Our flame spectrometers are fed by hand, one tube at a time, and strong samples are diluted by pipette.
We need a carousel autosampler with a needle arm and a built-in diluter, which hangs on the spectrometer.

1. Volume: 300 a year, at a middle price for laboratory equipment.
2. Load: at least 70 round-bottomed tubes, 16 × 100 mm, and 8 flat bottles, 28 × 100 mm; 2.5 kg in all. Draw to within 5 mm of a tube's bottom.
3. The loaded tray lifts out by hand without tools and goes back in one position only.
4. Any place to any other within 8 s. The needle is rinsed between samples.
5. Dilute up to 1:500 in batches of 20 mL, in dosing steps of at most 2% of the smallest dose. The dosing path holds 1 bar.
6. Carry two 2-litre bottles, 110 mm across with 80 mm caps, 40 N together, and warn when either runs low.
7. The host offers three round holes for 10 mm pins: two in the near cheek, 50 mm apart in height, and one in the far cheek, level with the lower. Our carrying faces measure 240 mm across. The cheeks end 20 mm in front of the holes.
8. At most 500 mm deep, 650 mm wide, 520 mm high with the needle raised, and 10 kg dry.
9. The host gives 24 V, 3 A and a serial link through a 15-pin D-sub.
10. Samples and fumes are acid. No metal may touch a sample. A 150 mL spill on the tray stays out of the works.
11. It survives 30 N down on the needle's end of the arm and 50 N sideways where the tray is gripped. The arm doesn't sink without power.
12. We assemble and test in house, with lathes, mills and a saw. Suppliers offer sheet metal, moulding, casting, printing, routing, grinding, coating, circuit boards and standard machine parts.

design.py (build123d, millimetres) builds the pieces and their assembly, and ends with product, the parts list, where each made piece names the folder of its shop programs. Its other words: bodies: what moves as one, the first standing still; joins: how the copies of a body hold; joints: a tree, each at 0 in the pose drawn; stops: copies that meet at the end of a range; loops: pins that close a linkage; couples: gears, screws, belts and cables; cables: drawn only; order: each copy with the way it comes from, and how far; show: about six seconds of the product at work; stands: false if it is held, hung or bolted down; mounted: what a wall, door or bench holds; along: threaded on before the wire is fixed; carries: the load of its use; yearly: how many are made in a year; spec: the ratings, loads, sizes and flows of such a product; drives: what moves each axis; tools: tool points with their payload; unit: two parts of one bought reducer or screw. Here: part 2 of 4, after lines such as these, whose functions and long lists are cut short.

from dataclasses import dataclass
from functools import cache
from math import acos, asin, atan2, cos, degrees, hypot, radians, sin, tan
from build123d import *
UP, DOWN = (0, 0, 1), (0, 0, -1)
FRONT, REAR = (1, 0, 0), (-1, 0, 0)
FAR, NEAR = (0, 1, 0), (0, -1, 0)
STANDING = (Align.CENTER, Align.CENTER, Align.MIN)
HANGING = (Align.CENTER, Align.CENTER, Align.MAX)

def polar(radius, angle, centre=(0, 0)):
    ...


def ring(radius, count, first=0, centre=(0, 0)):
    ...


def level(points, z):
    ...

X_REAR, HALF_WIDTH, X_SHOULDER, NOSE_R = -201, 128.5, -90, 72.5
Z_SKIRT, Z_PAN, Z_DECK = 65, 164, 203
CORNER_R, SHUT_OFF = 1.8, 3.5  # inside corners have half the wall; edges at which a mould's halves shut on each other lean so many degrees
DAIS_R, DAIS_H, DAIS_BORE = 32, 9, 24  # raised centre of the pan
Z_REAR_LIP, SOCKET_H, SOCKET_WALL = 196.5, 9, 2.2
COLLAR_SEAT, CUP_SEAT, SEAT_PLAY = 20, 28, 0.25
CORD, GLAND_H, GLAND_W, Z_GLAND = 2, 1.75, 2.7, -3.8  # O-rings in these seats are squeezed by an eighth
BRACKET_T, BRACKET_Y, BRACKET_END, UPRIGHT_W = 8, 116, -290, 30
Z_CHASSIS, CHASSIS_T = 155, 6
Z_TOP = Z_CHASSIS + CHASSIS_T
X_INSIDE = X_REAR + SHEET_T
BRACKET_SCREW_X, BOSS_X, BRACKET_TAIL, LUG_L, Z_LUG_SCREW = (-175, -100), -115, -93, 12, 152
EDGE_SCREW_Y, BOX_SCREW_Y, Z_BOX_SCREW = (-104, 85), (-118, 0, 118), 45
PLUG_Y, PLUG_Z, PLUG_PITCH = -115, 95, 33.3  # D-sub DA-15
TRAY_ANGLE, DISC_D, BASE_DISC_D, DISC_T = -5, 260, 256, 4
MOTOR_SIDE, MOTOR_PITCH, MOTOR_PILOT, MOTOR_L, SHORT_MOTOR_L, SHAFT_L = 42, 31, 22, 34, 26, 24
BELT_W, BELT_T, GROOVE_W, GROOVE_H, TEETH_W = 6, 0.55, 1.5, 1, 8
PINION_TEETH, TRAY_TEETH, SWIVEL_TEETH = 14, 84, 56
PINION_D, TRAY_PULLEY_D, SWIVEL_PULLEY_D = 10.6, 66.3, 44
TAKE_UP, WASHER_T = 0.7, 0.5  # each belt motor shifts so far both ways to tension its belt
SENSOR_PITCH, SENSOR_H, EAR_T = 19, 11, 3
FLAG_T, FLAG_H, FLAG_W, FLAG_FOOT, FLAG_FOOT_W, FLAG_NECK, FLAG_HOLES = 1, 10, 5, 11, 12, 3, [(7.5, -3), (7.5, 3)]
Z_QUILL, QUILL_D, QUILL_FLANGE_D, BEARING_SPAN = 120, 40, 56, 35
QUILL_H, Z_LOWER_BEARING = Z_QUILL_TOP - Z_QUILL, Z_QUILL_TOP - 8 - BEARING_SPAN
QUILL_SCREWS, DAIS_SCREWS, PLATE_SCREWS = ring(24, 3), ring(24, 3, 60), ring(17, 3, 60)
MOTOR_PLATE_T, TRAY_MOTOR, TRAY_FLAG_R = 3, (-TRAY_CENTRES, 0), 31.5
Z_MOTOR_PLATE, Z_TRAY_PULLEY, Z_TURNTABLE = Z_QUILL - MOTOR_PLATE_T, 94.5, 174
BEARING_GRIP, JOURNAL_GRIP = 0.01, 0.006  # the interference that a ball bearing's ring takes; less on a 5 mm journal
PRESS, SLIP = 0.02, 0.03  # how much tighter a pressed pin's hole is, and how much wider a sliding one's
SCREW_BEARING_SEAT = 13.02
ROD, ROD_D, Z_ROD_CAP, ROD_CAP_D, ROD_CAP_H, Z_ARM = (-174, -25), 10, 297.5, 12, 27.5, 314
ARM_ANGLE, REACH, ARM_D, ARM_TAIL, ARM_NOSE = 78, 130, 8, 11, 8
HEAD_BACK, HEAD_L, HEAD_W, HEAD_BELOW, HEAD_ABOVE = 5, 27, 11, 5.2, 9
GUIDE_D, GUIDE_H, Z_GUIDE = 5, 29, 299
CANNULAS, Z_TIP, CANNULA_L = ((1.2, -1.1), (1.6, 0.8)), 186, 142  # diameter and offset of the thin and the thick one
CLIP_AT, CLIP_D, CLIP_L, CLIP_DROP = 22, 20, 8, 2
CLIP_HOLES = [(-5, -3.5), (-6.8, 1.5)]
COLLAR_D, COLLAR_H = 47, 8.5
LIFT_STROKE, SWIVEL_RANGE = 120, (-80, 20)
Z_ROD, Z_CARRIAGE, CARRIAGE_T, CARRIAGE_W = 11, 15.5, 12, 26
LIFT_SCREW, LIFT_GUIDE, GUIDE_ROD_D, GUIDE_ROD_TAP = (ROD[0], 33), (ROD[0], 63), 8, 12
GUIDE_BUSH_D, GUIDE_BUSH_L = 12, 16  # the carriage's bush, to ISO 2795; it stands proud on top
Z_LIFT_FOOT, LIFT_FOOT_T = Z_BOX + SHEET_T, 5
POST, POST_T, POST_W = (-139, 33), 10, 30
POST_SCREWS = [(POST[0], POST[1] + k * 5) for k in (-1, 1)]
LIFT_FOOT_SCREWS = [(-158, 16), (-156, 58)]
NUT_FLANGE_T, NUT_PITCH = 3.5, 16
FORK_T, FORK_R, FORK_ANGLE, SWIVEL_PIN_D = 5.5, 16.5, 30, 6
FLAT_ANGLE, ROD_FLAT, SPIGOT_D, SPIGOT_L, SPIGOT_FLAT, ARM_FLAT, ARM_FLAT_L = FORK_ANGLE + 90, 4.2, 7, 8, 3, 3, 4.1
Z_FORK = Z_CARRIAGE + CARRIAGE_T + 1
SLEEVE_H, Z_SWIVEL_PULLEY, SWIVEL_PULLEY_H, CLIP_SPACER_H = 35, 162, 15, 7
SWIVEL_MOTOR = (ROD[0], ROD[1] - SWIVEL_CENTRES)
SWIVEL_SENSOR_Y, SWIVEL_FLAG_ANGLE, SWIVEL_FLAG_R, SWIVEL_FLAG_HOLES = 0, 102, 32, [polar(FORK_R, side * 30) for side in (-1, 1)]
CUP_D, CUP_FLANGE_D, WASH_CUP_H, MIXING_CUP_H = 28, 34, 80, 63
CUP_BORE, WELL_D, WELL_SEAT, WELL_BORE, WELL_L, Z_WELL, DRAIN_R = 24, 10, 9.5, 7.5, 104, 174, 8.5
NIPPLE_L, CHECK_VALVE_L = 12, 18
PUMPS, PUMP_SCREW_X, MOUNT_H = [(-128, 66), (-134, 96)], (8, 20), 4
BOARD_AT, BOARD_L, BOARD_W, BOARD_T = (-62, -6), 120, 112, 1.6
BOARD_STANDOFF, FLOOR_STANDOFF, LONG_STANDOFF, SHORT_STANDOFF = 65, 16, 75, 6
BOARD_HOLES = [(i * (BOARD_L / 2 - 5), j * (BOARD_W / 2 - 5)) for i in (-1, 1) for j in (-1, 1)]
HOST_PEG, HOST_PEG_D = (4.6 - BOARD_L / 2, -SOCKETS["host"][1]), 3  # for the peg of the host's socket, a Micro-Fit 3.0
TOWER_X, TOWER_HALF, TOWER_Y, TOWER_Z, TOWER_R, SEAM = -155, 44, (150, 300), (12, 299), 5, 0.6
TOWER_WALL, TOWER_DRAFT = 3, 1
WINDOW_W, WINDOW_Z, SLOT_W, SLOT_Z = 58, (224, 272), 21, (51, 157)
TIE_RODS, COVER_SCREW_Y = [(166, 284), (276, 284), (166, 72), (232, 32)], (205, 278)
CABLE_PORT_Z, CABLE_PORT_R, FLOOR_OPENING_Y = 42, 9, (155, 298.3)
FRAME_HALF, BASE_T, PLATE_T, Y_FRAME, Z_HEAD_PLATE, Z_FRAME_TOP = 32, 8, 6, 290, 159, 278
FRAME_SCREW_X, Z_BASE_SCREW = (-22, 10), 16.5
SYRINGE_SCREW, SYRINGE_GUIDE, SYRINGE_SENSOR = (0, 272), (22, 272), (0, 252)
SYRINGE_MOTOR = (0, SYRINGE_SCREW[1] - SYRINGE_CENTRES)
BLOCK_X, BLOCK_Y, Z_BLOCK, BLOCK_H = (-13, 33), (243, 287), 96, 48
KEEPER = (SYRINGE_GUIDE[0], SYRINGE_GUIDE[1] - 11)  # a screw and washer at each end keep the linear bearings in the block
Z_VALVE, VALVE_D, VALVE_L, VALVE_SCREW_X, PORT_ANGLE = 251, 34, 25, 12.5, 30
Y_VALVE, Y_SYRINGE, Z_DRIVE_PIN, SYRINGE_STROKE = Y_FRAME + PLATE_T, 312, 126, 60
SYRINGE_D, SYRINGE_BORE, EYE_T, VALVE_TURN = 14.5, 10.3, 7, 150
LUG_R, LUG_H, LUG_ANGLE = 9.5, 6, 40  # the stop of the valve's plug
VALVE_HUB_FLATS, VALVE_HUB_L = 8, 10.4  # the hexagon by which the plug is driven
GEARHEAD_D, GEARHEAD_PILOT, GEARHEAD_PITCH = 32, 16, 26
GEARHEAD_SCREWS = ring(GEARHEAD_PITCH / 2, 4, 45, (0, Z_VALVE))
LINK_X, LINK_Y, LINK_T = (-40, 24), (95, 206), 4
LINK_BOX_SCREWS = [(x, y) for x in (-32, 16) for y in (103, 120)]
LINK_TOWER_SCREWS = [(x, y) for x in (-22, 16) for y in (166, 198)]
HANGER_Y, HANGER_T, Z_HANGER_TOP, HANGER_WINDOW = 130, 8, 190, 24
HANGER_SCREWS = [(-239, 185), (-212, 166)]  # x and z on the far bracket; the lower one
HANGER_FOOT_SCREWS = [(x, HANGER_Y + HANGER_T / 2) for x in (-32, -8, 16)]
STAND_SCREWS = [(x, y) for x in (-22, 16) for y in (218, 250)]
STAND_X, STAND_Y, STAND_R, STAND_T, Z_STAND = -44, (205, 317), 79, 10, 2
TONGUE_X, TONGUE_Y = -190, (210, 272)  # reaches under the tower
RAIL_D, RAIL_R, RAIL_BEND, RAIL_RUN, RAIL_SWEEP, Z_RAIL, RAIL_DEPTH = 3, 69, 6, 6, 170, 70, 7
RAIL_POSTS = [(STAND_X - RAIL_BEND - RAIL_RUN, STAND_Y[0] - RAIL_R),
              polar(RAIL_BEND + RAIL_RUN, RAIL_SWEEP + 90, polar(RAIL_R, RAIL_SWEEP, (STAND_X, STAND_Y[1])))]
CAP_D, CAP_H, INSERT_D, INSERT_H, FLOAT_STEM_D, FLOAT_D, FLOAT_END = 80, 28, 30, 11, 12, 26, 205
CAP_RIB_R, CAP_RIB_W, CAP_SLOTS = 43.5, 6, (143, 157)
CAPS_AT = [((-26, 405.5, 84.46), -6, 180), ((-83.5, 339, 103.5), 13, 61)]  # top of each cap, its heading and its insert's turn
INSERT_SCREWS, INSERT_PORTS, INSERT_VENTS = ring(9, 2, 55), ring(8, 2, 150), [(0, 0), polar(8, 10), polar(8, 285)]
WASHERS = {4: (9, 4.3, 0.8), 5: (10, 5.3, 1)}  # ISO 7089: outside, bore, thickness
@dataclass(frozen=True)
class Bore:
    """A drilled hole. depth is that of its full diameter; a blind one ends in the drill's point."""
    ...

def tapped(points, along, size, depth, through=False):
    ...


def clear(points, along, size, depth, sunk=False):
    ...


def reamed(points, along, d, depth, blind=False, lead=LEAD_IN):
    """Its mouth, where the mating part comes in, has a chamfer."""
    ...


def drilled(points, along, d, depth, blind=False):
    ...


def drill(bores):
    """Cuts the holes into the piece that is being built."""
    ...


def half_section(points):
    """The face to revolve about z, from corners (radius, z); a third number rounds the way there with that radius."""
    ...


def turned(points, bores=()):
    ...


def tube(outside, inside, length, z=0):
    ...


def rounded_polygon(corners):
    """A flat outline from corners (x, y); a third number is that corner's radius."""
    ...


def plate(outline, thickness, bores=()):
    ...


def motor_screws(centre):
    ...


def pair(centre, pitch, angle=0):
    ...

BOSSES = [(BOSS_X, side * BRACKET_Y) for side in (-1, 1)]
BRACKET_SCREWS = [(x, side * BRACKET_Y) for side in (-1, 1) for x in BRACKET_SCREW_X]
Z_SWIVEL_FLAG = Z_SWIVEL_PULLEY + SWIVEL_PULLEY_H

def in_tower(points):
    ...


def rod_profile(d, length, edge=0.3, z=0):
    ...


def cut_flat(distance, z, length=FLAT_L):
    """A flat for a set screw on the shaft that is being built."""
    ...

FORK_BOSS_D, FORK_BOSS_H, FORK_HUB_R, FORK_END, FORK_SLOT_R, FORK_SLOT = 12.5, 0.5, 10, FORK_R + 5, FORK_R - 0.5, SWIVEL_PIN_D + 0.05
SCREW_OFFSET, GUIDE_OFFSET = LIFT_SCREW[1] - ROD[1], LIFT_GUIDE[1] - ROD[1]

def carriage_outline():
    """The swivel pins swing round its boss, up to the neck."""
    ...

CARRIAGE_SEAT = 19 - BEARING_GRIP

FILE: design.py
CARRIAGE_BORES = (reamed([(0, 0, CARRIAGE_T)], DOWN, CARRIAGE_SEAT, CARRIAGE_T) + reamed([(0, 0, 0)], UP, CARRIAGE_SEAT, CARRIAGE_T)
                  + reamed([(0, GUIDE_OFFSET, CARRIAGE_T)], DOWN, GUIDE_BUSH_D, CARRIAGE_T) + drilled([(0, SCREW_OFFSET, CARRIAGE_T)], DOWN, 10.8, CARRIAGE_T)
                  + clear(level(pair((0, SCREW_OFFSET), NUT_PITCH, 90), CARRIAGE_T), DOWN, 3, CARRIAGE_T))
CARRIAGE_SIDE_BORES = tapped([(CARRIAGE_W / 2, SCREW_OFFSET - x, CARRIAGE_T / 2 + y) for x, y in FLAG_HOLES], REAR, 3, 6)


def make_carriage():
    """Its bush is pressed in flush with the underside, on a mandrel that sizes the bore.
    The nut and the top of the guide rod float in their holes, and are tightened with the carriage raised."""
    return plate(carriage_outline(), CARRIAGE_T, CARRIAGE_BORES + CARRIAGE_SIDE_BORES)


Z_POST = Z_LIFT_FOOT + LIFT_FOOT_T
POST_H, Z_LIFT_SENSOR = Z_CHASSIS - Z_POST, Z_CARRIAGE + CARRIAGE_T / 2 + LIFT_STROKE + 0.5
POST_BORES = (tapped([(0, y - POST[1], 0) for _, y in POST_SCREWS], UP, 4, 9) + tapped([(0, y - POST[1], POST_H) for _, y in POST_SCREWS], DOWN, 4, 8)
              + tapped([(-POST_T / 2, side * SENSOR_PITCH / 2, Z_LIFT_SENSOR - Z_POST) for side in (-1, 1)], FRONT, 3, POST_T, through=True))


def make_lift_post():
    with BuildPart() as post:
        Box(POST_T, POST_W, POST_H, align=STANDING)
        drill(POST_BORES)
    return post.part


def lift_foot_outline():
    return rounded_polygon([(-188, 8, 5), (-131, 8, 5), (-131, 73, 5), (-188, 73, 5)])


LIFT_FOOT_BORES = (reamed(level([LIFT_SCREW], LIFT_FOOT_T), DOWN, SCREW_BEARING_SEAT, LIFT_FOOT_T) + clear(level(POST_SCREWS + [LIFT_GUIDE], 0), UP, 4, LIFT_FOOT_T, sunk=True)
                   + tapped(level(LIFT_FOOT_SCREWS, 0), UP, 4, LIFT_FOOT_T, through=True))


def make_lift_foot():
    return plate(lift_foot_outline(), LIFT_FOOT_T, LIFT_FOOT_BORES)


# ================================================================ rod and arm
ROD_R, ROD_L, SPIGOT_R = ROD_D / 2 - 0.02, Z_ROD_CAP - Z_ROD, (SPIGOT_D - SLIP) / 2
Z_GROOVE, Z_FORK_SCREW, Z_CAP_SCREW = Z_CARRIAGE - 1.5 - Z_ROD, Z_FORK + FORK_BOSS_H + FORK_T / 2, Z_ROD_CAP + SPIGOT_L / 2
ARM_ROD = [(0, 0), (ROD_R - 0.5, 0), (ROD_R, 0.5), (ROD_R, Z_GROOVE - 1.1), (4, Z_GROOVE - 1.1), (4, Z_GROOVE), (ROD_R, Z_GROOVE), (ROD_R, ROD_L), (SPIGOT_R, ROD_L),
           (SPIGOT_R, ROD_L + SPIGOT_L - 0.5), (SPIGOT_R - 0.5, ROD_L + SPIGOT_L), (0, ROD_L + SPIGOT_L)]
ROD_FLATS = [(ROD_FLAT, Z_FORK_SCREW - Z_ROD), (SPIGOT_FLAT, Z_CAP_SCREW - Z_ROD)]


def make_rod():
    """Two flats in line, for the set screws of fork and cap, clock the arm to its drive"""
    with BuildPart() as rod:
        revolve(half_section(ARM_ROD), Axis.Z)
        for distance, z in ROD_FLATS:
            cut_flat(distance, z)
    return rod.part


Z_CROSS_HOLE, CAP_SCREW_ANGLE = Z_ARM - Z_ROD_CAP, FLAT_ANGLE - ARM_ANGLE
ROD_CAP = [(0, 0), (ROD_D / 2, 0), (ROD_CAP_D / 2, 1.5), (ROD_CAP_D / 2, ROD_CAP_H - 0.8), (ROD_CAP_D / 2 - 0.8, ROD_CAP_H), (0, ROD_CAP_H)]
ROD_CAP_SEAT = reamed([(0, 0, 0)], UP, SPIGOT_D, SPIGOT_L + 1, blind=True)
ROD_CAP_BORES = (reamed([(ROD_CAP_D / 2, 0, Z_CROSS_HOLE)], REAR, ARM_D + SLIP, ROD_CAP_D) + tapped([(0, 0, ROD_CAP_H)], DOWN, 4, ROD_CAP_H - Z_CROSS_HOLE - 3, through=True)
                 + tapped(level([polar(ROD_CAP_D / 2, CAP_SCREW_ANGLE)], SPIGOT_L / 2), (*polar(-1, CAP_SCREW_ANGLE), 0), 3, 3.2, through=True))


def make_rod_cap():
    return turned(ROD_CAP, ROD_CAP_SEAT + ROD_CAP_BORES)


ARM_SECTION = rod_profile(ARM_D, ARM_TAIL + REACH + ARM_NOSE, z=-ARM_TAIL)
ARM_BORES = reamed([(ARM_D / 2, 0, REACH)], REAR, GUIDE_D + 0.02, ARM_D) + tapped([(0, 0, REACH + ARM_NOSE)], DOWN, 3, ARM_NOSE - 1.5, through=True)


def make_arm():
    """Lies along z, with the rod's axis at z = 0. There the cap's screw drops into a notch, which sets the reach and keeps the cannulas upright"""
    with BuildPart() as arm:
        revolve(half_section(ARM_SECTION), Axis.Z)
        cut_flat(ARM_FLAT, 0, ARM_FLAT_L)
        drill(ARM_BORES)
    return arm.part


def arm_head_outline():
    nose = HEAD_L - HEAD_BACK
    return rounded_polygon([(-HEAD_BACK, -HEAD_BELOW, 1), (nose - 4, -HEAD_BELOW, 2), (nose, -2.5, 1), (nose, 3.5, 2), (8, HEAD_ABOVE, 4), (-HEAD_BACK, HEAD_ABOVE, 1.5)])


ARM_HEAD_BORES = (drilled([(-HEAD_BACK, 0, HEAD_W / 2)], FRONT, ARM_D + 0.1, HEAD_BACK + ARM_NOSE + 0.5, blind=True) + drilled([(HEAD_L - HEAD_BACK, 0, HEAD_W / 2)],
        REAR, 3.4, HEAD_L - HEAD_BACK - ARM_NOSE)
                  + drilled([(0, HEAD_ABOVE, HEAD_W / 2)], NEAR, GUIDE_D + 0.1, HEAD_ABOVE + HEAD_BELOW))


def make_arm_head():
    return plate(arm_head_outline(), HEAD_W, ARM_HEAD_BORES)


GUIDE_NECK, GUIDE_SOLID = Z_ARM + HEAD_ABOVE - Z_GUIDE, Z_ARM + ARM_D / 2 + 1 - Z_GUIDE  # solid to above its set screw
CANNULA_GUIDE = [(0, 0), (2.2, 0), (GUIDE_D / 2 - 0.01, 6), (GUIDE_D / 2 - 0.01, GUIDE_NECK), (3.75, GUIDE_NECK), (3.75, GUIDE_H - 0.5), (3.25, GUIDE_H), (0, GUIDE_H)]
GUIDE_BORE = (drilled([(0, 0, GUIDE_H)], DOWN, 3.6, GUIDE_H - GUIDE_SOLID, blind=True)
              + drilled([(0, 0, GUIDE_H)], DOWN, 4.6, 4, blind=True))  # room to push the tubes on
GUIDE_HOLES = [Bore((0, y, z), way, round(d + 0.05, 2), GUIDE_SOLID / 2 + 0.5) for d, y in CANNULAS for z, way in ((0, UP), (GUIDE_SOLID, DOWN))]


def make_cannula_guide():
    return turned(CANNULA_GUIDE, GUIDE_BORE + GUIDE_HOLES)


CLIP_BORES = reamed([(0, CLIP_DROP, 0)], UP, ARM_D + SLIP, CLIP_L) + drilled(level(CLIP_HOLES, CLIP_L), DOWN, 2.5, CLIP_L)


def make_tube_clip():
    return turned(rod_profile(CLIP_D, CLIP_L, 1), CLIP_BORES)


GLAND = (Z_GLAND - GLAND_W / 2, Z_GLAND + GLAND_W / 2)


def spigot(seat):
    """What collar and cups stand in the deck with: a lead-in and a groove for the O-ring"""
    r, root = (seat - SEAT_PLAY) / 2, seat / 2 - GLAND_H
    return [(r - 0.5, -SOCKET_H), (r, 0.5 - SOCKET_H), (r, GLAND[0]), (root, GLAND[0]), (root, GLAND[1]), (r, GLAND[1]), (r, 0)]


WIPER_D, WIPER_H, COLLAR_BORE = 15, 3, 11
WIPER_GROOVE_W, WIPER_ENTRY = WIPER_H + 0.2, 13.5
COLLAR = [(WIPER_ENTRY / 2, -SOCKET_H), *spigot(COLLAR_SEAT), (COLLAR_D / 2, 0), (COLLAR_D / 2, 2.5), (12, COLLAR_H - 1.5),
          (7.5, COLLAR_H - 1.5), (7, COLLAR_H), (COLLAR_BORE / 2, COLLAR_H), (COLLAR_BORE / 2, WIPER_GROOVE_W), (WIPER_D / 2, WIPER_GROOVE_W),
          (WIPER_D / 2, 0), (WIPER_ENTRY / 2, 0)]


def make_collar():
    """The wiper is folded in from below and springs into a groove, whose walls hold it on both strokes of the rod"""
    return turned(COLLAR)


# ================================================================ cups
def cup_profile(height):
    return [(0, -SOCKET_H), *spigot(CUP_SEAT), (CUP_FLANGE_D / 2, 0), (CUP_FLANGE_D / 2, 1.5), (CUP_D / 2, 2.5), (CUP_D / 2, height - 0.4), (CUP_D / 2 - 0.4, height),
            (0, height)]


WASH_CUP_ROOM = drilled([(0, 0, WASH_CUP_H)], DOWN, CUP_BORE, WASH_CUP_H - 10, blind=True)
WASH_CUP_PORTS = reamed([(0, 0, -SOCKET_H)], UP, WELL_SEAT, 18, lead=0) + [Bore((0, -DRAIN_R, -SOCKET_H), UP, 4.2, 19, thread=5, thread_depth=7)]
MIXING_CUP_ROOM = drilled([(0, 0, MIXING_CUP_H)], DOWN, CUP_BORE, MIXING_CUP_H - 7, blind=True)  # holds 26 mL
MIXING_CUP_PORT = tapped([(0, 0, -SOCKET_H)], UP, 6, 11, through=True)  # for its check valve


def make_wash_cup():
    return turned(cup_profile(WASH_CUP_H), WASH_CUP_ROOM + WASH_CUP_PORTS)


def make_mixing_cup():
    return turned(cup_profile(MIXING_CUP_H), MIXING_CUP_ROOM + MIXING_CUP_PORT)


WELL_NECK = Z_DECK + 5.9 - Z_WELL
WELL = [(0, -9), (1.8, -9), (2.25, -7), (2.25, 0), (WELL_SEAT / 2 - 0.5, 0), (WELL_SEAT / 2 + 0.04, 0.54), (WELL_SEAT / 2 + 0.04, WELL_NECK), (WELL_D / 2, WELL_NECK),
        (WELL_D / 2, WELL_L), (0, WELL_L)]
WELL_ROOM, WELL_PORT = drilled([(0, 0, WELL_L)], DOWN, WELL_BORE, WELL_L - 11, blind=True), drilled([(0, 0, -9)], UP, 2.5, 20)


def make_wash_well():
    """Fed from below, it overflows into the wash cup, into whose floor it is spin welded"""
    return turned(WELL, WELL_ROOM + WELL_PORT)


# ================================================================ tower
def seam_plane(side):
    """Looks from the seam into one cover; its x is the product's y."""
    return Plane((side * SEAM / 2, 0, 0), x_dir=FAR, z_dir=(side, 0, 0))


def tower_block(side, inset):
    with BuildPart() as block:
        with BuildSketch(seam_plane(side)):
            with Locations((sum(TOWER_Y) / 2, side * sum(TOWER_Z) / 2)):
                RectangleRounded(TOWER_Y[1] - TOWER_Y[0] - 2 * inset, TOWER_Z[1] - TOWER_Z[0] - 2 * inset, TOWER_R + 0.5 - inset)
        extrude(amount=TOWER_HALF - SEAM / 2 - inset, taper=TOWER_DRAFT)
        fillet(block.edges().group_by(Axis.X)[-1 if side > 0 else 0], TOWER_R - 0.5 - inset)
    return block.part


def opening(half, span, radius, draft=TOWER_DRAFT):
    """An opening across the seam, which narrows into each cover for draft."""
    lean = half * tan(radians(draft))
    return rounded_polygon([(0, span[0]), (half, span[0] + lean, radius), (half, span[1] - lean, radius), (0, span[1]), (-half, span[1] - lean, radius),
                            (-half, span[0] + lean, radius)])


@cache
def window_and_slot():
    """The two openings in the tower's face."""
    with BuildPart() as openings:
        face = Plane.XZ.offset(-TOWER_Y[1])
        extrude(face * opening(WINDOW_W / 2, WINDOW_Z, 5), 2 * TOWER_WALL, dir=NEAR, both=True)
        extrude(face * opening(SLOT_W / 2, SLOT_Z, 9), 2 * TOWER_WALL, dir=NEAR, both=True)
    return openings.part


@cache
def tower_room(side):
    """The hollow of one cover, with the opening for the drive's frame below and the cable port behind"""
    with BuildPart() as room:
        add(tower_block(side, TOWER_WALL))
        extrude(Plane.XY.offset(TOWER_Z[0]) * opening(FRAME_HALF + 0.4, FLOOR_OPENING_Y, 0.3, SHUT_OFF), 5, dir=UP, both=True)
        with Locations(Plane((0, TOWER_Y[0], CABLE_PORT_Z), z_dir=FAR)):
            Cylinder(CABLE_PORT_R, 4 * TOWER_WALL)
    return room.part


BOSS_H = 2 * (TOWER_HALF - TOWER_WALL) - LONG_STANDOFF
COVER_SCREWS = TIE_RODS + [(y, Z_HEAD_PLATE + PLATE_T / 2) for y in COVER_SCREW_Y]


@cache
def make_tray_side_cover():
    with BuildPart() as cover:
        add(tower_block(1, 0))
        add([tower_room(1), window_and_slot()], mode=Mode.SUBTRACT)
        with Locations([Plane((TOWER_HALF - TOWER_WALL - BOSS_H, y, z), z_dir=FRONT) for y, z in TIE_RODS]):
            Cone(4, 4.15, BOSS_H + 1, align=STANDING)
            Cylinder(2, BOSS_H, align=STANDING, mode=Mode.SUBTRACT)
    return cover.part


@cache
def make_host_side_cover():
    with BuildPart() as cover:
        add(tower_block(-1, 0))
        add([tower_room(-1), window_and_slot()], mode=Mode.SUBTRACT)
        drill(clear([(-TOWER_HALF, y, z) for y, z in COVER_SCREWS], FRONT, 3, TOWER_WALL, sunk=True))
    return cover.part


def tower_base_outline():
    return rounded_polygon([(-FRAME_HALF, TOWER_Y[0] + 7.5, 3), (FRAME_HALF, TOWER_Y[0] + 7.5, 3), (FRAME_HALF, Y_FRAME), (-FRAME_HALF, Y_FRAME)])


TOWER_BASE_BORES = (reamed(level([SYRINGE_SCREW], BASE_T), DOWN, SCREW_BEARING_SEAT, BASE_T) + clear(level([SYRINGE_GUIDE], 0), UP, 4, BASE_T, sunk=True)
                    + tapped(level(LINK_TOWER_SCREWS + STAND_SCREWS, BASE_T), DOWN, 4, BASE_T, through=True)
                    + tapped([(x, Y_FRAME, Z_BASE_SCREW - TOWER_Z[0]) for x in FRAME_SCREW_X], NEAR, 3, 7.5))


def make_tower_base():
    """Carries the syringe drive"""
    return plate(tower_base_outline(), BASE_T, TOWER_BASE_BORES)


def head_plate_outline():
    wall = TOWER_WALL - TOWER_HALF
    with BuildSketch() as flat:
        add(rounded_polygon([(wall, 194, 3), (24, 194, 3), (FRAME_HALF, 255, 10), (FRAME_HALF, Y_FRAME), (wall, Y_FRAME, 3)]))
        with Locations(SYRINGE_MOTOR):
            Circle(MOTOR_PILOT / 2 + TAKE_UP + 0.2, mode=Mode.SUBTRACT)
    return flat.face()


SYRINGE_SENSOR_SCREWS = pair(SYRINGE_SENSOR, SENSOR_PITCH)
HEAD_PLATE_BORES = (reamed(level([SYRINGE_SCREW], 0), UP, SCREW_BEARING_SEAT, PLATE_T) + clear(level([SYRINGE_GUIDE], PLATE_T), DOWN, 4, PLATE_T)
                    + drilled(level(motor_screws(SYRINGE_MOTOR), PLATE_T), DOWN, 3 + 2 * TAKE_UP, PLATE_T) + tapped(level(SYRINGE_SENSOR_SCREWS, PLATE_T), DOWN, 3,
                            PLATE_T, through=True)
                    + tapped([(x, Y_FRAME, PLATE_T / 2) for x in FRAME_SCREW_X], NEAR, 3,
                             7.5) + tapped([(TOWER_WALL - TOWER_HALF, y, PLATE_T / 2) for y in COVER_SCREW_Y], FRONT, 3, 8.5))


def make_head_plate():
    """Lies on the end of the guide rod, and carries the syringe motor and the screw's upper bearing"""
    return plate(head_plate_outline(), PLATE_T, HEAD_PLATE_BORES)


PIN_BUSH_D, PIN_BUSH_BORE, PIN_BUSH_L, DRIVE_PIN_D, DRIVE_PIN_SEAT = 12, 10, 10, 8, 9


def front_plate_outline():
    with BuildSketch() as flat:
        add(rounded_polygon([(-FRAME_HALF, TOWER_Z[0]), (FRAME_HALF, TOWER_Z[0]), (FRAME_HALF, Z_FRAME_TOP, 3), (-FRAME_HALF, Z_FRAME_TOP, 3)]))
        with Locations((0, Z_DRIVE_PIN - SYRINGE_STROKE / 2)):
            SlotCenterToCenter(SYRINGE_STROKE + 0.6, PIN_BUSH_D + 0.3, rotation=90, mode=Mode.SUBTRACT)
        with Locations((0, Z_VALVE)):
            Circle(GEARHEAD_PILOT / 2 + 0.2, mode=Mode.SUBTRACT)
    return flat.face()


FRAME_SCREWS = [(x, z) for x in FRAME_SCREW_X for z in (Z_BASE_SCREW, Z_HEAD_PLATE + PLATE_T / 2)]
VALVE_SCREWS = pair((0, Z_VALVE), 2 * VALVE_SCREW_X)
FRONT_PLATE_BORES = clear(level(FRAME_SCREWS + GEARHEAD_SCREWS, 0), UP, 3, PLATE_T, sunk=True) + tapped(level(VALVE_SCREWS, 0), UP, 3, PLATE_T, through=True)


def make_front_plate():
    """The black face behind the window and the slot."""
    return plate(front_plate_outline(), PLATE_T, FRONT_PLATE_BORES)


def block_outline():
    return rounded_polygon([(BLOCK_X[0], BLOCK_Y[0], 3), (14, BLOCK_Y[0], 3), (BLOCK_X[1], 262, 6), (BLOCK_X[1], BLOCK_Y[1], 3), (BLOCK_X[0], BLOCK_Y[1], 3)])


SYRINGE_NUT_SCREWS = pair(SYRINGE_SCREW, NUT_PITCH)
SYRINGE_FLAG_SCREWS = [(SYRINGE_SENSOR[0] + x, SYRINGE_SENSOR[1] + y) for x, y in FLAG_HOLES]

BLOCK_BORES = (reamed(level([SYRINGE_GUIDE], BLOCK_H), DOWN, 15 + SLIP, BLOCK_H) + drilled(level([SYRINGE_SCREW], BLOCK_H), DOWN, 10.8, BLOCK_H)
               + tapped(level(SYRINGE_NUT_SCREWS + SYRINGE_FLAG_SCREWS, BLOCK_H), DOWN, 3, 8) + tapped(level([KEEPER], BLOCK_H), DOWN, 4, 7))
BLOCK_SIDE_BORES = reamed([(0, BLOCK_Y[1], Z_DRIVE_PIN - Z_BLOCK)], NEAR, DRIVE_PIN_D, 14) + tapped(level([KEEPER], 0), UP, 4, 7)


def make_syringe_block():
    """Rides on two linear bearings and carries the drive pin"""
    return plate(block_outline(), BLOCK_H, BLOCK_BORES + BLOCK_SIDE_BORES)


DRIVE_PIN_L = Y_SYRINGE - EYE_T / 2 - BLOCK_Y[1]
PIN_SEAT_R, PIN_JOURNAL_R, Z_PIN_COLLAR = (DRIVE_PIN_D + PRESS) / 2, (PIN_BUSH_BORE - SLIP) / 2, PIN_BUSH_L + 0.2
DRIVE_PIN = [(0, -DRIVE_PIN_SEAT), (PIN_SEAT_R - 0.5, -DRIVE_PIN_SEAT), (PIN_SEAT_R, 0.5 - DRIVE_PIN_SEAT), (PIN_SEAT_R, 0),
             (PIN_JOURNAL_R - 0.3, 0), (PIN_JOURNAL_R, 0.3), (PIN_JOURNAL_R, Z_PIN_COLLAR), (5.5, Z_PIN_COLLAR), (5.5, Z_PIN_COLLAR + 1),
             (4.5, Z_PIN_COLLAR + 1), (4.5, DRIVE_PIN_L - 0.4), (4.1, DRIVE_PIN_L), (0, DRIVE_PIN_L)]
DRIVE_PIN_BORES = tapped([(0, 0, DRIVE_PIN_L)], DOWN, 4, 10.5)


def make_drive_pin():
    """Pressed into the block up to its shoulder."""
    return turned(DRIVE_PIN, DRIVE_PIN_BORES)


def link_outline():
    with BuildSketch() as flat:
        add(rounded_polygon([(LINK_X[0], LINK_Y[0], 4), (LINK_X[1], LINK_Y[0], 4), (LINK_X[1], LINK_Y[1], 4), (-30, LINK_Y[1], 4), (LINK_X[0], LINK_TOWER_SCREWS[0][1], 10)]))
        with Locations(LINK_TOWER_SCREWS):
            Circle(2.25, mode=Mode.SUBTRACT)
    return flat.face()


LINK_BORES = tapped(level(LINK_BOX_SCREWS, LINK_T), DOWN, 4, LINK_T, through=True) + clear(level(HANGER_FOOT_SCREWS, 0), UP, 5, LINK_T, sunk=True)


def make_link_plate():
    """Joins the tower to its hanger, and butts it against the lower box"""
    return plate(link_outline(), LINK_T, LINK_BORES)


def hanger_outline():
    """Its x and y are the product's x and z. The tower's leads and the suction tube pass through the window."""
    rear, front, tip = TOWER_X + LINK_X[0], TOWER_X + LINK_X[1], HANGER_SCREWS[0][0] - 8
    with BuildSketch() as flat:
        add(rounded_polygon([(rear, TOWER_Z[0]), (front, TOWER_Z[0]), (front, 110, 20), (-180, Z_HANGER_TOP, 10), (tip, Z_HANGER_TOP, 5), (tip, 175, 8), (rear, 135, 20)]))
        with Locations((TOWER_X, CABLE_PORT_Z + 2)):
            RectangleRounded(HANGER_WINDOW, HANGER_WINDOW, 5, mode=Mode.SUBTRACT)
    return flat.face()


HANGER_BORES = (drilled(level(HANGER_SCREWS, 0), UP, 6, HANGER_T)
                + tapped([(x, TOWER_Z[0], HANGER_T / 2) for x, _ in in_tower(HANGER_FOOT_SCREWS)], FAR, 5, 13.5))


def make_tower_hanger():
    """Stands in the gap between housing and tower, and hangs tower, stand and bottles on the far bracket"""
    return plate(hanger_outline(), HANGER_T, HANGER_BORES)


# ================================================================ bottle stand
def stand_outline():
    with BuildSketch() as flat:
        with Locations((STAND_X, sum(STAND_Y) / 2)):
            SlotCenterToCenter(STAND_Y[1] - STAND_Y[0], 2 * STAND_R, rotation=90)
        add(rounded_polygon([(TONGUE_X, TONGUE_Y[0], 6), (STAND_X, TONGUE_Y[0]), (STAND_X, TONGUE_Y[1]), (TONGUE_X, TONGUE_Y[1], 6)]))
        fillet([flat.vertices().sort_by_distance((STAND_X - STAND_R, y, 0))[0] for y in TONGUE_Y], 4)
    return flat.face()


STAND_BORES = clear(level(in_tower(STAND_SCREWS), 0), UP, 4, STAND_T, sunk=True) + drilled(level(RAIL_POSTS, STAND_T), DOWN, RAIL_D + 0.1, RAIL_DEPTH, blind=True)


def make_stand():
    return plate(stand_outline(), STAND_T, STAND_BORES)


RAIL_LEG = Z_RAIL - RAIL_BEND - (Z_STAND + STAND_T - RAIL_DEPTH)


def make_rail():
    """Keeps two bottles on the stand; z = 0 is the middle of the wire."""
    first, last = RAIL_POSTS
    near, far = (STAND_X, STAND_Y[0]), (STAND_X, STAND_Y[1])
    with BuildPart() as rail:
        with BuildLine() as path:
            FilletPolyline((*first, -RAIL_BEND - RAIL_LEG), (*first, 0), (*polar(RAIL_R, -90, near), 0), radius=RAIL_BEND)
            CenterArc(near, RAIL_R, -90, 90)
            Line(polar(RAIL_R, 0, near), polar(RAIL_R, 0, far))
            CenterArc(far, RAIL_R, 0, RAIL_SWEEP)
            FilletPolyline((*polar(RAIL_R, RAIL_SWEEP, far), 0), (*last, 0), (*last, -RAIL_BEND - RAIL_LEG), radius=RAIL_BEND)
        with BuildSketch(Plane((*first, -RAIL_BEND - RAIL_LEG))):
            Circle(RAIL_D / 2)
        sweep(path=path.wire())
    return rail.part


CAP_INSERT = [(0, 0), (INSERT_D / 2, 0), (INSERT_D / 2, INSERT_H - 2), (INSERT_D / 2 - 2, INSERT_H, -2), (0, INSERT_H)]
INSERT_RECESS_D, INSERT_RECESS_H = 6, 5.5
INSERT_BORES = (clear(level(INSERT_SCREWS, INSERT_H), DOWN, 3, INSERT_H) + drilled(level(INSERT_PORTS, INSERT_H), DOWN, 5.5, INSERT_H)
                + drilled(level(INSERT_VENTS, INSERT_H), DOWN, 3, INSERT_H))


def make_cap_insert():
    return turned(CAP_INSERT, INSERT_BORES + drilled(level(INSERT_SCREWS, INSERT_H), DOWN, INSERT_RECESS_D, INSERT_RECESS_H))


def make_board():
    """The bare controller board"""
    with BuildPart() as board:
        with BuildSketch():
            Rectangle(BOARD_L, BOARD_W)
            with Locations(BOARD_HOLES):
                Circle(1.6, mode=Mode.SUBTRACT)
            with Locations(HOST_PEG):
                Circle(HOST_PEG_D / 2, mode=Mode.SUBTRACT)
        extrude(amount=BOARD_T)
    return board.part


# ================================================================ bought parts, to their catalogue sizes
HEADS = {"ISO4762": {3: (5.5, 3, 2.5), 4: (7, 4, 3), 5: (8.5, 5, 4), 6: (10, 6, 5)}, "ISO7380": {3: (5.7, 1.65, 2), 4: (7.6, 2.2, 2.5)},
         "ISO10642": {3: (6.72, 1.86, 2), 4: (8.96, 2.48, 2.5), 5: (11.2, 3.1, 3)}, "ISO7045": {3: (5.6, 2.4, 3), 4: (8, 3.1, 4.4)},
         "ISO4026": {3: (3, 0, 1.5), 4: (4, 0, 2)}}
SCREW_WORDS = {"ISO4762": "Cap screw", "ISO7380": "Button screw", "ISO10642": "Sunk screw", "ISO7045": "Pan screw", "ISO4026": "Set screw"}


def hexagon(across_flats, z, height, mode=Mode.ADD):
    with BuildSketch(Plane.XY.offset(z)) as section:
        RegularPolygon(across_flats / 2, 6, major_radius=False)
    extrude(section.sketch, height, mode=mode)


@cache
def make_screw(standard, d, length):
    head, high, key = HEADS[standard][d]
    r, edge = d / 2, 0.12 * d
    top = {"ISO4762": [(r, 0), (head / 2, 0), (head / 2, 0.9 * high), (0.45 * head, high), (0, high)],
           "ISO7380": [(r, 0), (head / 2, 0), (head / 2, 0.15 * high), (0.22 * head, high, -0.55 * head), (0, high)],
           "ISO7045": [(r, 0), (head / 2, 0), (head / 2, 0.42 * high), (0.28 * head, high, -0.4 * head), (0, high)],
           "ISO10642": [(r, -high), (head / 2, 0), (0, 0)], "ISO4026": [(r, 0), (0, 0)]}[standard]
    with BuildPart() as screw:
        revolve(half_section([(0, -length), (r - edge, -length), (r, edge - length)] + top), Axis.Z)
        if standard == "ISO7045":
            with Locations((0, 0, high)), PolarLocations(0, 2, angular_range=180):
                Box(key, 0.22 * d, 0.6 * high, align=HANGING, mode=Mode.SUBTRACT)
        else:
            hexagon(key, top[-1][1], -0.55 * (high or d), Mode.SUBTRACT)
    return screw.part


def make_nut(d, across_flats, height):
    with BuildPart() as nut:
        hexagon(across_flats, 0, height)
        Hole(d / 2)
    return nut.part


def make_o_ring(seat):
    with BuildPart() as o_ring:
        Torus(seat / 2 - GLAND_H + CORD / 2, CORD / 2)
    return o_ring.part


def make_cable_clip():
    with BuildPart() as clip:
        Box(12, 12, 1, align=STANDING)
        Box(6, 6, 6, align=STANDING)
        drill(drilled([(-3, 0, 3.5)], FRONT, 2.5, 6))
    return clip.part


def make_clinch_nut():
    return turned([(2, -0.9), (2.7, -0.9), (2.7, 0), (3.95, 0), (3.95, 2), (2, 2)])


def make_standoff(length, tapped_depth):
    """M3, with its stud above z = 0."""
    with BuildPart() as standoff:
        hexagon(5.5, 0, -length)
        Cylinder(1.5, 5.5, align=STANDING)
        with Locations((0, 0, -length)):
            Cylinder(1.5, tapped_depth, align=STANDING, mode=Mode.SUBTRACT)
    return standoff.part


def make_open_ring(bore, outside, gap):
    with BuildPart() as clip:
        add(tube(outside, bore, 1))
        Box(outside, gap, 3, align=(Align.MIN, Align.CENTER, Align.CENTER), mode=Mode.SUBTRACT)
    return clip.part


def make_circlip():
    """DIN 471, 15 x 1."""
    with BuildPart() as clip:
        add(make_open_ring(14.3, 18.4, 3))
        with PolarLocations(9, 2, -22, 88):
            Cylinder(1.75, 1, align=STANDING)
            Cylinder(0.85, 1, align=STANDING, mode=Mode.SUBTRACT)
    return clip.part


def make_guide_rod(length):
    """Tapped M4 at both ends."""
    return turned(rod_profile(GUIDE_ROD_D, length, 0.5), drilled([(0, 0, 0)], UP, 4, GUIDE_ROD_TAP) + drilled([(0, 0, length)], DOWN, 4, GUIDE_ROD_TAP))


def make_bush(outside, bore, length):
    return turned([(bore / 2 + 0.2, 0), (outside / 2 - 0.3, 0), (outside / 2, 0.3), (outside / 2, length - 0.3), (outside / 2 - 0.3, length), (bore / 2 + 0.2, length),
                   (bore / 2, length - 0.2), (bore / 2, 0.2)])


BEARINGS = {"6001": (12, 17.1, 28, 8, 0), "6802": (15, 17.9, 24, 5, 0), "695": (5, 7.6, 13, 4, 0), "F6800": (10, 12.9, 19, 5, 21), "F695": (5, 7.6, 13, 4, 15)}


def make_inner_ring(number):
    bore, shoulder, _, width, _ = BEARINGS[number]
    return tube(shoulder, bore, width)


def make_outer_ring(number):
    _, shoulder, outside, width, flange = BEARINGS[number]
    rim = [(flange / 2, 0), (flange / 2, 1), (outside / 2, 1)] if flange else [(outside / 2 - 0.3, 0), (outside / 2, 0.3)]
    return turned([(shoulder / 2 + 0.25, 0), *rim, (outside / 2, width - 0.3), (outside / 2 - 0.3, width), (shoulder / 2 + 0.25, width)])


def make_stator(length, shaft):
    """NEMA 17: face on z = 0, keyed socket toward +x."""
    with BuildPart() as motor:
        Box(MOTOR_SIDE, MOTOR_SIDE, length, align=HANGING)
        chamfer(motor.edges().filter_by(Axis.Z), 4)
        Cylinder(MOTOR_PILOT / 2, 2, align=STANDING)
        with Locations((MOTOR_SIDE / 2, 0, 5 - length)):
            Box(10, 16, 8)
        with Locations((0, 0, 2)):
            Cylinder(shaft / 2 + 0.05, 14, align=HANGING, mode=Mode.SUBTRACT)
        with Locations(motor_screws((0, 0))):
            Cylinder(1.5, 5, align=HANGING, mode=Mode.SUBTRACT)
    return motor.part


def flatted_shaft(d, back, length, flat_from):
    with BuildPart() as shaft:
        revolve(half_section(rod_profile(d, back + length, z=-back)), Axis.Z)
        with Locations((d / 2 - 0.5, 0, flat_from)):
            Box(2, d, length, align=(Align.MIN, Align.CENTER, Align.MIN), mode=Mode.SUBTRACT)
    return shaft.part


JOURNAL_R = (5 + JOURNAL_GRIP) / 2


def make_lift_screw():
    """Both lead screws are drawn without their thread"""
    end = Z_TOP - Z_POST
    return turned([(0, -11.9), (4, -11.9), (4, end - 0.5), (3.5, end), (JOURNAL_R, end), (JOURNAL_R, end + 4), (0, end + 4)])


LIFT_GUIDE_L, SYRINGE_GUIDE_L = Z_CHASSIS - Z_POST, Z_HEAD_PLATE - TOWER_Z[0] - BASE_T
SYRINGE_SCREW_L = SYRINGE_GUIDE_L - 2


def make_syringe_screw():
    with BuildPart() as screw:
        revolve(half_section([(0, -4), (JOURNAL_R, -4), (JOURNAL_R, 0), (3.6, 0), (4, 0.4), (4, SYRINGE_SCREW_L - 0.4), (3.6, SYRINGE_SCREW_L), (JOURNAL_R, SYRINGE_SCREW_L),
                              (JOURNAL_R, SYRINGE_SCREW_L + 4), (2.5, SYRINGE_SCREW_L + 4), (2.5, SYRINGE_SCREW_L + 23), (0, SYRINGE_SCREW_L + 23)]), Axis.Z)
        cut_flat(2, SYRINGE_SCREW_L + 11.5)
    return screw.part


def make_lead_nut(hole):
    """Its flange stands on z = 0."""
    return turned([(4.05, -11.5), (5.1, -11.5), (5.1, 0), (11, 0), (11, NUT_FLANGE_T), (4.05, NUT_FLANGE_T)],
                  drilled(level(pair((0, 0), NUT_PITCH), 0), UP, hole, NUT_FLANGE_T))


PINION_HUB, PINION_BELT, PINION_SCREW = 7, 10.5, 3.5


def make_pinion(flanged=True):
    with BuildPart() as pinion:
        revolve(half_section([(2.5, 0), (6.5, 0), (6.5, PINION_HUB), (2.5, PINION_HUB)]), Axis.Z)
        with BuildSketch(Plane.XY.offset(PINION_HUB)):
            Circle(PINION_D / 2)
            with PolarLocations(PINION_D / 2, PINION_TEETH):
                SlotOverall(2 * GROOVE_H, GROOVE_W - 0.1, mode=Mode.SUBTRACT)
        extrude(amount=7)
        if flanged:
            with Locations((0, 0, PINION_HUB - 0.6), (0, 0, PINION_HUB + 7)):
                Cylinder(7.5, 0.6, align=STANDING)
        Hole(2.5, 20)
        drill(drilled([(6.5, 0, PINION_SCREW)], REAR, 3, 5))
    return pinion.part


def make_belt(large, centres):
    """Round a pulley at the origin and a pinion on +x; z = 0 is its middle."""
    def loop(grow):
        a, b = large / 2 + grow, PINION_D / 2 + grow
        turn = degrees(acos((a - b) / centres))
        with BuildSketch(mode=Mode.PRIVATE) as flat:
            with BuildLine():
                ThreePointArc(polar(a, turn), (-a, 0), polar(a, -turn))
                Line(polar(a, -turn), polar(b, -turn, (centres, 0)))
                ThreePointArc(polar(b, -turn, (centres, 0)), (centres + b, 0), polar(b, turn, (centres, 0)))
                Line(polar(b, turn, (centres, 0)), polar(a, turn))
            make_face()
        return flat.sketch

    with BuildPart() as belt:
        extrude(loop(BELT_T), BELT_W / 2, both=True)
        extrude(loop(0), BELT_W / 2, both=True, mode=Mode.SUBTRACT)
    return belt.part


def make_light_barrier():
    with BuildPart() as sensor:
        Box(25, 6.4, EAR_T, align=STANDING)
        with GridLocations(7.6, 0, 2, 1):
            Box(4.4, 6.4, SENSOR_H, align=STANDING)
        drill(drilled(level(pair((0, 0), SENSOR_PITCH), 0), UP, 3.2, EAR_T))
    return sensor.part


PUMP_PORTS = [(6, -7, -38), (6, 7, -38)]


def make_pump():
    with BuildPart() as pump:
        Box(26, 28, 28, align=(Align.MIN, Align.CENTER, Align.MAX))
        fillet(pump.edges().filter_by(Axis.X), 3)
        with Locations(Plane((26, 0, -14), z_dir=FRONT)):
            Cylinder(13.5, 38, align=STANDING)
        with Locations(PUMP_PORTS):
            Cylinder(2.25, 10, align=STANDING)
            Cylinder(1.25, 16, align=STANDING, mode=Mode.SUBTRACT)
        with Locations([(x, 0, 0) for x in PUMP_SCREW_X]):
            Cylinder(1.5, 7, align=HANGING, mode=Mode.SUBTRACT)
    return pump.part


def hose_fitting(d, stud, across_flats, body, length):
    """Its threaded stud stands above z = 0; a hexagon and a barb for 4 mm hose hang below."""
    with BuildPart() as fitting:
        revolve(half_section([(0, -length), (1.8, -length), (2.25, 3 - length), (2.25, 0), (d / 2, 0), (d / 2, stud), (0, stud)]), Axis.Z)
        hexagon(across_flats, 0, -body)
        Hole(1.25)
    return fitting.part


def make_nipple():
    return hose_fitting(5, 5, 6, 3, NIPPLE_L)


def make_check_valve():
    """Shuts the mixing cup at its floor until the drain pump sucks; its ball and spring aren't drawn"""
    return hose_fitting(6, 8, 9, 10, CHECK_VALVE_L)


def make_cable_bush(bore, hole):
    """Soft, and a little larger than its hole."""
    r = hole / 2 * 1.03
    return turned([(bore / 2, -CHASSIS_T), (r - 0.5, -CHASSIS_T), (r, 1 - CHASSIS_T), (r, 0), (r + 1.2, 0), (r + 1.2, 1.5), (bore / 2, 1.5)])


def make_grommet(bore, hole, wall):
    """For a wall that stands on z = 0."""
    lip = hole / 2 + 1.5
    return turned([(bore / 2, -2), (lip - 1, -2), (lip, 0), (hole / 2, 0), (hole / 2, wall), (lip, wall), (lip - 1, wall + 2), (bore / 2, wall + 2)])


def make_waste_barb():
    return turned([(1.5, -18), (2, -18), (2.5, -15), (2.5, -8), (4, -8), (4, 0), (6, 0), (6, 3), (2.5, 3), (2.5, 10), (2, 13), (1.5, 13)])


def make_plug():
    """D-sub DA-15, long side along x."""
    with BuildPart() as plug:
        with BuildSketch():
            RectangleRounded(39.2, 12.5, 1)
            with GridLocations(PLUG_PITCH, 0, 2, 1):
                Circle(1.6, mode=Mode.SUBTRACT)
        extrude(amount=1)
        with BuildSketch() as shell:
            Trapezoid(26.4, 9, 80)
            fillet(shell.vertices(), 2.5)
        extrude(amount=7)
        with BuildSketch(Plane.XY.offset(1.5)):
            offset(shell.sketch_local, -0.5)
            with Locations([(2.77 * (k - 7) / 2, 1.42 if k % 2 else -1.42) for k in range(15)]):
                Circle(0.5, mode=Mode.SUBTRACT)
        extrude(amount=6, mode=Mode.SUBTRACT)
        with Locations((0, 0, 2)), GridLocations(4.4, 9, 5, 2):
            Box(1.2, 0.5, 5, align=STANDING, mode=Mode.SUBTRACT)
        Box(26, 10, 9, align=HANGING)
    return plug.part


PORT_Y, PORT_FLOOR, PLUG_D = Y_SYRINGE - Y_VALVE, 9, 12
PORTS = [90 - PORT_ANGLE, 90 + PORT_ANGLE, 270]  # 1/4-28 UNF: inlet, outlet, syringe


def port(angle, radius):
    x, z = polar(radius, angle)
    return Plane((x, PORT_Y, z), x_dir=FAR, z_dir=(cos(radians(angle)), 0, sin(radians(angle))))


def sector(radius, sweep):
    """Seen along the valve's axis, from +x toward +z."""
    with BuildSketch(Plane.XZ) as flat:
        with BuildLine():
            CenterArc((0, 0), radius, 0, sweep)
            Polyline((radius, 0), (0, 0), polar(radius, sweep))
        make_face()
    return flat.sketch


def make_valve_body():
    """The ends of the recess in its back stop the plug at the outlet and at the inlet."""
    with BuildPart() as valve:
        with Locations(Plane((0, 0, 0), z_dir=FAR)):
            Cylinder(VALVE_D / 2, VALVE_L, align=STANDING)
            Cylinder(PLUG_D / 2 + 0.02, VALVE_L - 4, align=STANDING, mode=Mode.SUBTRACT)
        chamfer(valve.edges().group_by(Axis.Y)[-1], 0.6)
        extrude(sector(LUG_R + 0.2, LUG_ANGLE + VALVE_TURN), LUG_H + 0.3, dir=FAR, mode=Mode.SUBTRACT)
        for angle in PORTS:
            with Locations(port(angle, PORT_FLOOR)):
                Cylinder(6.35 / 2, 10, align=STANDING, mode=Mode.SUBTRACT)
                Cylinder(0.75, 4, align=HANGING, mode=Mode.SUBTRACT)
        drill(drilled([(side * VALVE_SCREW_X, 0, 0) for side in (-1, 1)], FAR, 3.2, VALVE_L))
    return valve.part


PLUG_BACK = Plane((0, 0.1, 0), x_dir=FRONT, z_dir=FAR)


def make_valve_plug():
    with BuildPart() as plug:
        with Locations(PLUG_BACK):
            Cylinder(PLUG_D / 2, VALVE_L - 4.2, align=STANDING)
        extrude(Pos(0, 0.1, 0) * sector(LUG_R, LUG_ANGLE), LUG_H, dir=FAR)
        with Locations((0, PORT_Y, 0)):
            Sphere(0.9, mode=Mode.SUBTRACT)
        with Locations([port(angle, 0) for angle in PORTS[1:]]):
            Cylinder(0.75, PLUG_D, align=STANDING, mode=Mode.SUBTRACT)
        with BuildSketch(PLUG_BACK):
            RegularPolygon(VALVE_HUB_FLATS / 2, 6, major_radius=False)
        extrude(amount=VALVE_HUB_L, mode=Mode.SUBTRACT)
    return plug.part


def make_valve_hub():
    """Comes fitted in the plug, and takes the gearhead's 6 mm D-shaft"""
    with BuildPart() as hub:
        with BuildSketch(PLUG_BACK):
            RegularPolygon(VALVE_HUB_FLATS / 2, 6, major_radius=False)
        extrude(amount=VALVE_HUB_L)
        with BuildSketch(PLUG_BACK):
            Circle(3.02)
            with Locations((3.52, 0)):
                Rectangle(2, 8, mode=Mode.SUBTRACT)
        extrude(amount=VALVE_HUB_L, mode=Mode.SUBTRACT)
    return hub.part


def make_valve_drive():
    with BuildPart() as drive:
        Cylinder(GEARHEAD_D / 2, 28, align=HANGING)
        Cylinder(GEARHEAD_PILOT / 2, 2, align=STANDING)
        with Locations((0, 0, -28)):
            Box(35, 35, 28, align=HANGING)
            Cylinder(15, 36, align=HANGING)
        with Locations((0, 0, 2)):
            Cylinder(3.05, 12, align=HANGING, mode=Mode.SUBTRACT)
        with Locations(ring(GEARHEAD_PITCH / 2, 4, 45)):
            Cylinder(1.5, 6, align=HANGING, mode=Mode.SUBTRACT)
    return drive.part


def cut_grip(radius, z, height, count):
    with BuildSketch(Plane.XY.offset(z)) as flutes:
        with PolarLocations(radius, count):
            Circle(0.35)
    extrude(flutes.sketch, height, mode=Mode.SUBTRACT)


FITTING_L = 20


def make_fitting():
    with BuildPart() as fitting:
        revolve(half_section([(1, 0), (6.35 / 2, 0), (6.35 / 2, FITTING_L - 7), (5, FITTING_L - 7), (5, FITTING_L), (1, FITTING_L)]), Axis.Z)
        cut_grip(5, FITTING_L - 7, 7, 20)
    return fitting.part


def make_syringe_nut():
    """The syringe's parts hang from z = 0, the underside of the valve."""
    with BuildPart() as nut:
        revolve(half_section([(0.75, 8), (0.75, -6), (SYRINGE_D / 2, -6), (SYRINGE_D / 2, -10), (8.5, -10), (8.5, 0), (6.35 / 2, 0), (6.35 / 2, 8)]), Axis.Z)
        cut_grip(8.5, -10, 10, 30)
    return nut.part


def make_syringe_ferrule():
    return turned([(4.1, -101), (7.5, -101), (8.3, -100), (8.3, -94), (SYRINGE_D / 2, -94), (SYRINGE_D / 2, -97), (4.1, -97)])


def make_plunger():
    eye = Z_DRIVE_PIN - Z_VALVE + VALVE_D / 2
    with BuildPart() as plunger:
        with Locations((0, 0, -20)):
            Cylinder(4, 82, align=HANGING)
        with Locations((0, 0, eye + 0.5)):
            Box(9, EYE_T, 11)
        drill(drilled([(0, -EYE_T / 2, eye)], FAR, 4.2, EYE_T))
    return plunger.part


def make_bottle_cap():
    with BuildPart() as cap:
        r = CAP_D / 2
        revolve(half_section([(12.6, 0), (17.5, 0), (18, -0.8), (21, -0.8), (22, -3), (24, -3), (25, -2), (r - 4, -2), (r, -6, 4), (r, -CAP_H), (r - 2.5, -CAP_H),
                              (r - 2.5, -4.5), (20, -4.5), (20, -3), (12.6, -3)]), Axis.Z)
        # Grip ribs, which slope down to the skirt all round
        with BuildSketch([Plane.YZ.rotated((0, 0, angle)).offset(r - 0.5) for angle in range(0, 360, 60)]):
            with Locations((0, -CAP_H)):
                RectangleRounded(CAP_RIB_W, CAP_H - 5, 2.2, align=(Align.CENTER, Align.MIN))
        extrude(amount=CAP_RIB_R - r + 0.5, taper=25)
        # Two windows for the tamper tab
        with Locations([Rot(0, 0, angle) * Pos(r - 1, 0, 6 - CAP_H) for angle in CAP_SLOTS]):
            Box(5, 2, 5, mode=Mode.SUBTRACT)
    return cap.part


def make_float_switch():
    with BuildPart() as switch:
        revolve(half_section([(0, -0.2), (12.5, -0.2), (12.5, -3), (15, -3), (15, -8), (FLOAT_STEM_D / 2, -8), (FLOAT_STEM_D / 2, 18 - FLOAT_END),
                              (FLOAT_D / 2 - 2, 18 - FLOAT_END),
                              (FLOAT_D / 2, 16 - FLOAT_END, 2), (FLOAT_D / 2, -FLOAT_END), (4, -FLOAT_END), (4, -3 - FLOAT_END), (0, -3 - FLOAT_END)]), Axis.Z)
        drill(drilled(level(INSERT_SCREWS, 0), DOWN, 3, 8) + drilled(level(INSERT_PORTS + INSERT_VENTS[1:], 0), DOWN, 4, 8))
    return switch.part


# ================================================================ where everything sits
def facing(point, out, x=None):
    """A place whose z points along out."""
    return Plane(point, x_dir=x, z_dir=out).location


def heads(points, out, base=Location()):
    return [base * facing(p, out) for p in points]


FLIP = Rot(180, 0, 0)
TRAY, TOWER, ARM = Rot(0, 0, TRAY_ANGLE), Pos(TOWER_X, 0, 0), Pos(*ROD) * Rot(0, 0, ARM_ANGLE)
TIP = ARM * Pos(REACH, 0, 0)
FORK, FLATS = Pos(*ROD) * Rot(0, 0, FORK_ANGLE), Pos(*ROD) * Rot(0, 0, FLAT_ANGLE)
VALVE = TOWER * Pos(0, Y_VALVE, Z_VALVE)
SYRINGE = TOWER * Pos(0, Y_SYRINGE, Z_VALVE - VALVE_D / 2)
MOTORS = [Pos(*TRAY_MOTOR, Z_QUILL) * Rot(0, 0, 180) * FLIP, Pos(*SWIVEL_MOTOR, Z_CHASSIS), TOWER * Pos(*SYRINGE_MOTOR, Z_HEAD_PLATE) * Rot(0, 0, -90)]
LIFT_MOTOR = Pos(*LIFT_SCREW, Z_TOP) * Rot(0, 0, 90) * FLIP
Z_TRAY_BELT, Z_SWIVEL_BELT, Z_SYRINGE_BELT = Z_TRAY_PULLEY + TEETH_W / 2, Z_SWIVEL_FLAG - TEETH_W / 2, Z_HEAD_PLATE + PLATE_T + 1 + PINION_BELT
SYRINGE_SCREW_AT = TOWER * Pos(*SYRINGE_SCREW, TOWER_Z[0] + BASE_T + 1)
PINIONS = [MOTORS[0] * Pos(0, 0, Z_QUILL - Z_TRAY_BELT - PINION_BELT), MOTORS[1] * Pos(0, 0, Z_SWIVEL_BELT - Z_CHASSIS - PINION_BELT),
           MOTORS[2] * Pos(0, 0, Z_SYRINGE_BELT - Z_HEAD_PLATE - PINION_BELT), TOWER * Pos(*SYRINGE_SCREW, Z_SYRINGE_BELT - PINION_BELT)]
SENSORS = [Pos(TRAY_FLAG_R, 0, Z_MOTOR_PLATE) * FLIP, facing((POST[0] - POST_T / 2, POST[1], Z_LIFT_SENSOR), REAR, FAR),
           TOWER * Pos(*SYRINGE_SENSOR, Z_HEAD_PLATE) * FLIP, facing((X_INSIDE, SWIVEL_SENSOR_Y, Z_SWIVEL_FLAG + FLAG_T / 2), FRONT, UP)]
FLAGS = [TRAY * Pos(0, TRAY_FLAG_R, Z_TRAY_PULLEY + TEETH_W) * Rot(0, 0, -90), facing((ROD[0] + CARRIAGE_W / 2, LIFT_SCREW[1], Z_CARRIAGE + CARRIAGE_T / 2), FRONT, NEAR),
         TOWER * Pos(*SYRINGE_SENSOR, Z_BLOCK + BLOCK_H)]
SWIVEL_FLAG = Pos(*ROD, Z_SWIVEL_FLAG) * Rot(0, 0, SWIVEL_FLAG_ANGLE)
BEARING_PLACES = {"6001": [Pos(0, 0, Z_LOWER_BEARING), Pos(0, 0, Z_LOWER_BEARING + BEARING_SPAN)], "6802": [Pos(*ROD, Z_SWIVEL_PULLEY + 5 * k) for k in (0, 1)],
                  "F6800": [Pos(*ROD, Z_CARRIAGE - 1), Pos(*ROD, Z_FORK) * FLIP],
                  "695": [Pos(*LIFT_SCREW, Z_POST) * FLIP], "F695": [SYRINGE_SCREW_AT * FLIP, SYRINGE_SCREW_AT * Pos(0, 0, SYRINGE_SCREW_L)]}
OUTER_Y = BRACKET_Y + BRACKET_T / 2
KEEPERS = [TOWER * Pos(*KEEPER, Z_BLOCK) * FLIP, TOWER * Pos(*KEEPER, Z_BLOCK + BLOCK_H)]
GUIDE_ROD_TOPS = [Pos(*LIFT_GUIDE, Z_TOP), TOWER * Pos(*SYRINGE_GUIDE, Z_HEAD_PLATE + PLATE_T)]
HANGER_SEATS = heads([(x, HANGER_Y + HANGER_T, z) for x, z in HANGER_SCREWS], FAR)
TIE_ROD_ENDS = [(TOWER_HALF - TOWER_WALL - BOSS_H, y, z) for y, z in TIE_RODS]


def cap_tilt(z):
    """Without their bottles the caps lean on the rail, with their floats on the stand."""
    return degrees(asin((z - Z_STAND - STAND_T) / hypot(FLOAT_END, FLOAT_D / 2)) - atan2(FLOAT_D / 2, FLOAT_END))


CAPS = [Pos(*top) * Rot(0, 0, heading) * Rot(cap_tilt(top[2]) - 90, 0, turn) for top, heading, turn in CAPS_AT]


def on_washers(size, places):
    return [place * Pos(0, 0, WASHERS[size][2]) for place in places]


# What each set of screws holds: standard, size, length, places. Set screws, the screws of motors, pumps and moving parts,
# and the hanging pins go in with medium threadlocker; screws in plastics go in dry.
SCREWS = {
    "brackets": ("ISO4762", 4, 16, heads(level(BRACKET_SCREWS, Z_CHASSIS), DOWN)),
    "deck": ("ISO4762", 4, 45, heads(level(BOSSES, Z_CHASSIS), DOWN)),
    "pan": ("ISO10642", 3, 10, heads(level(DAIS_SCREWS, Z_PAN + DAIS_H), UP)),
    "lugs": ("ISO4762", 4, 12, heads([(X_REAR, side * BRACKET_Y, Z_LUG_SCREW) for side in (-1, 1)], REAR)),
    "rear plate": ("ISO7380", 3, 8, heads([(X_REAR, y, Z_CHASSIS + CHASSIS_T / 2) for y in EDGE_SCREW_Y], REAR)),
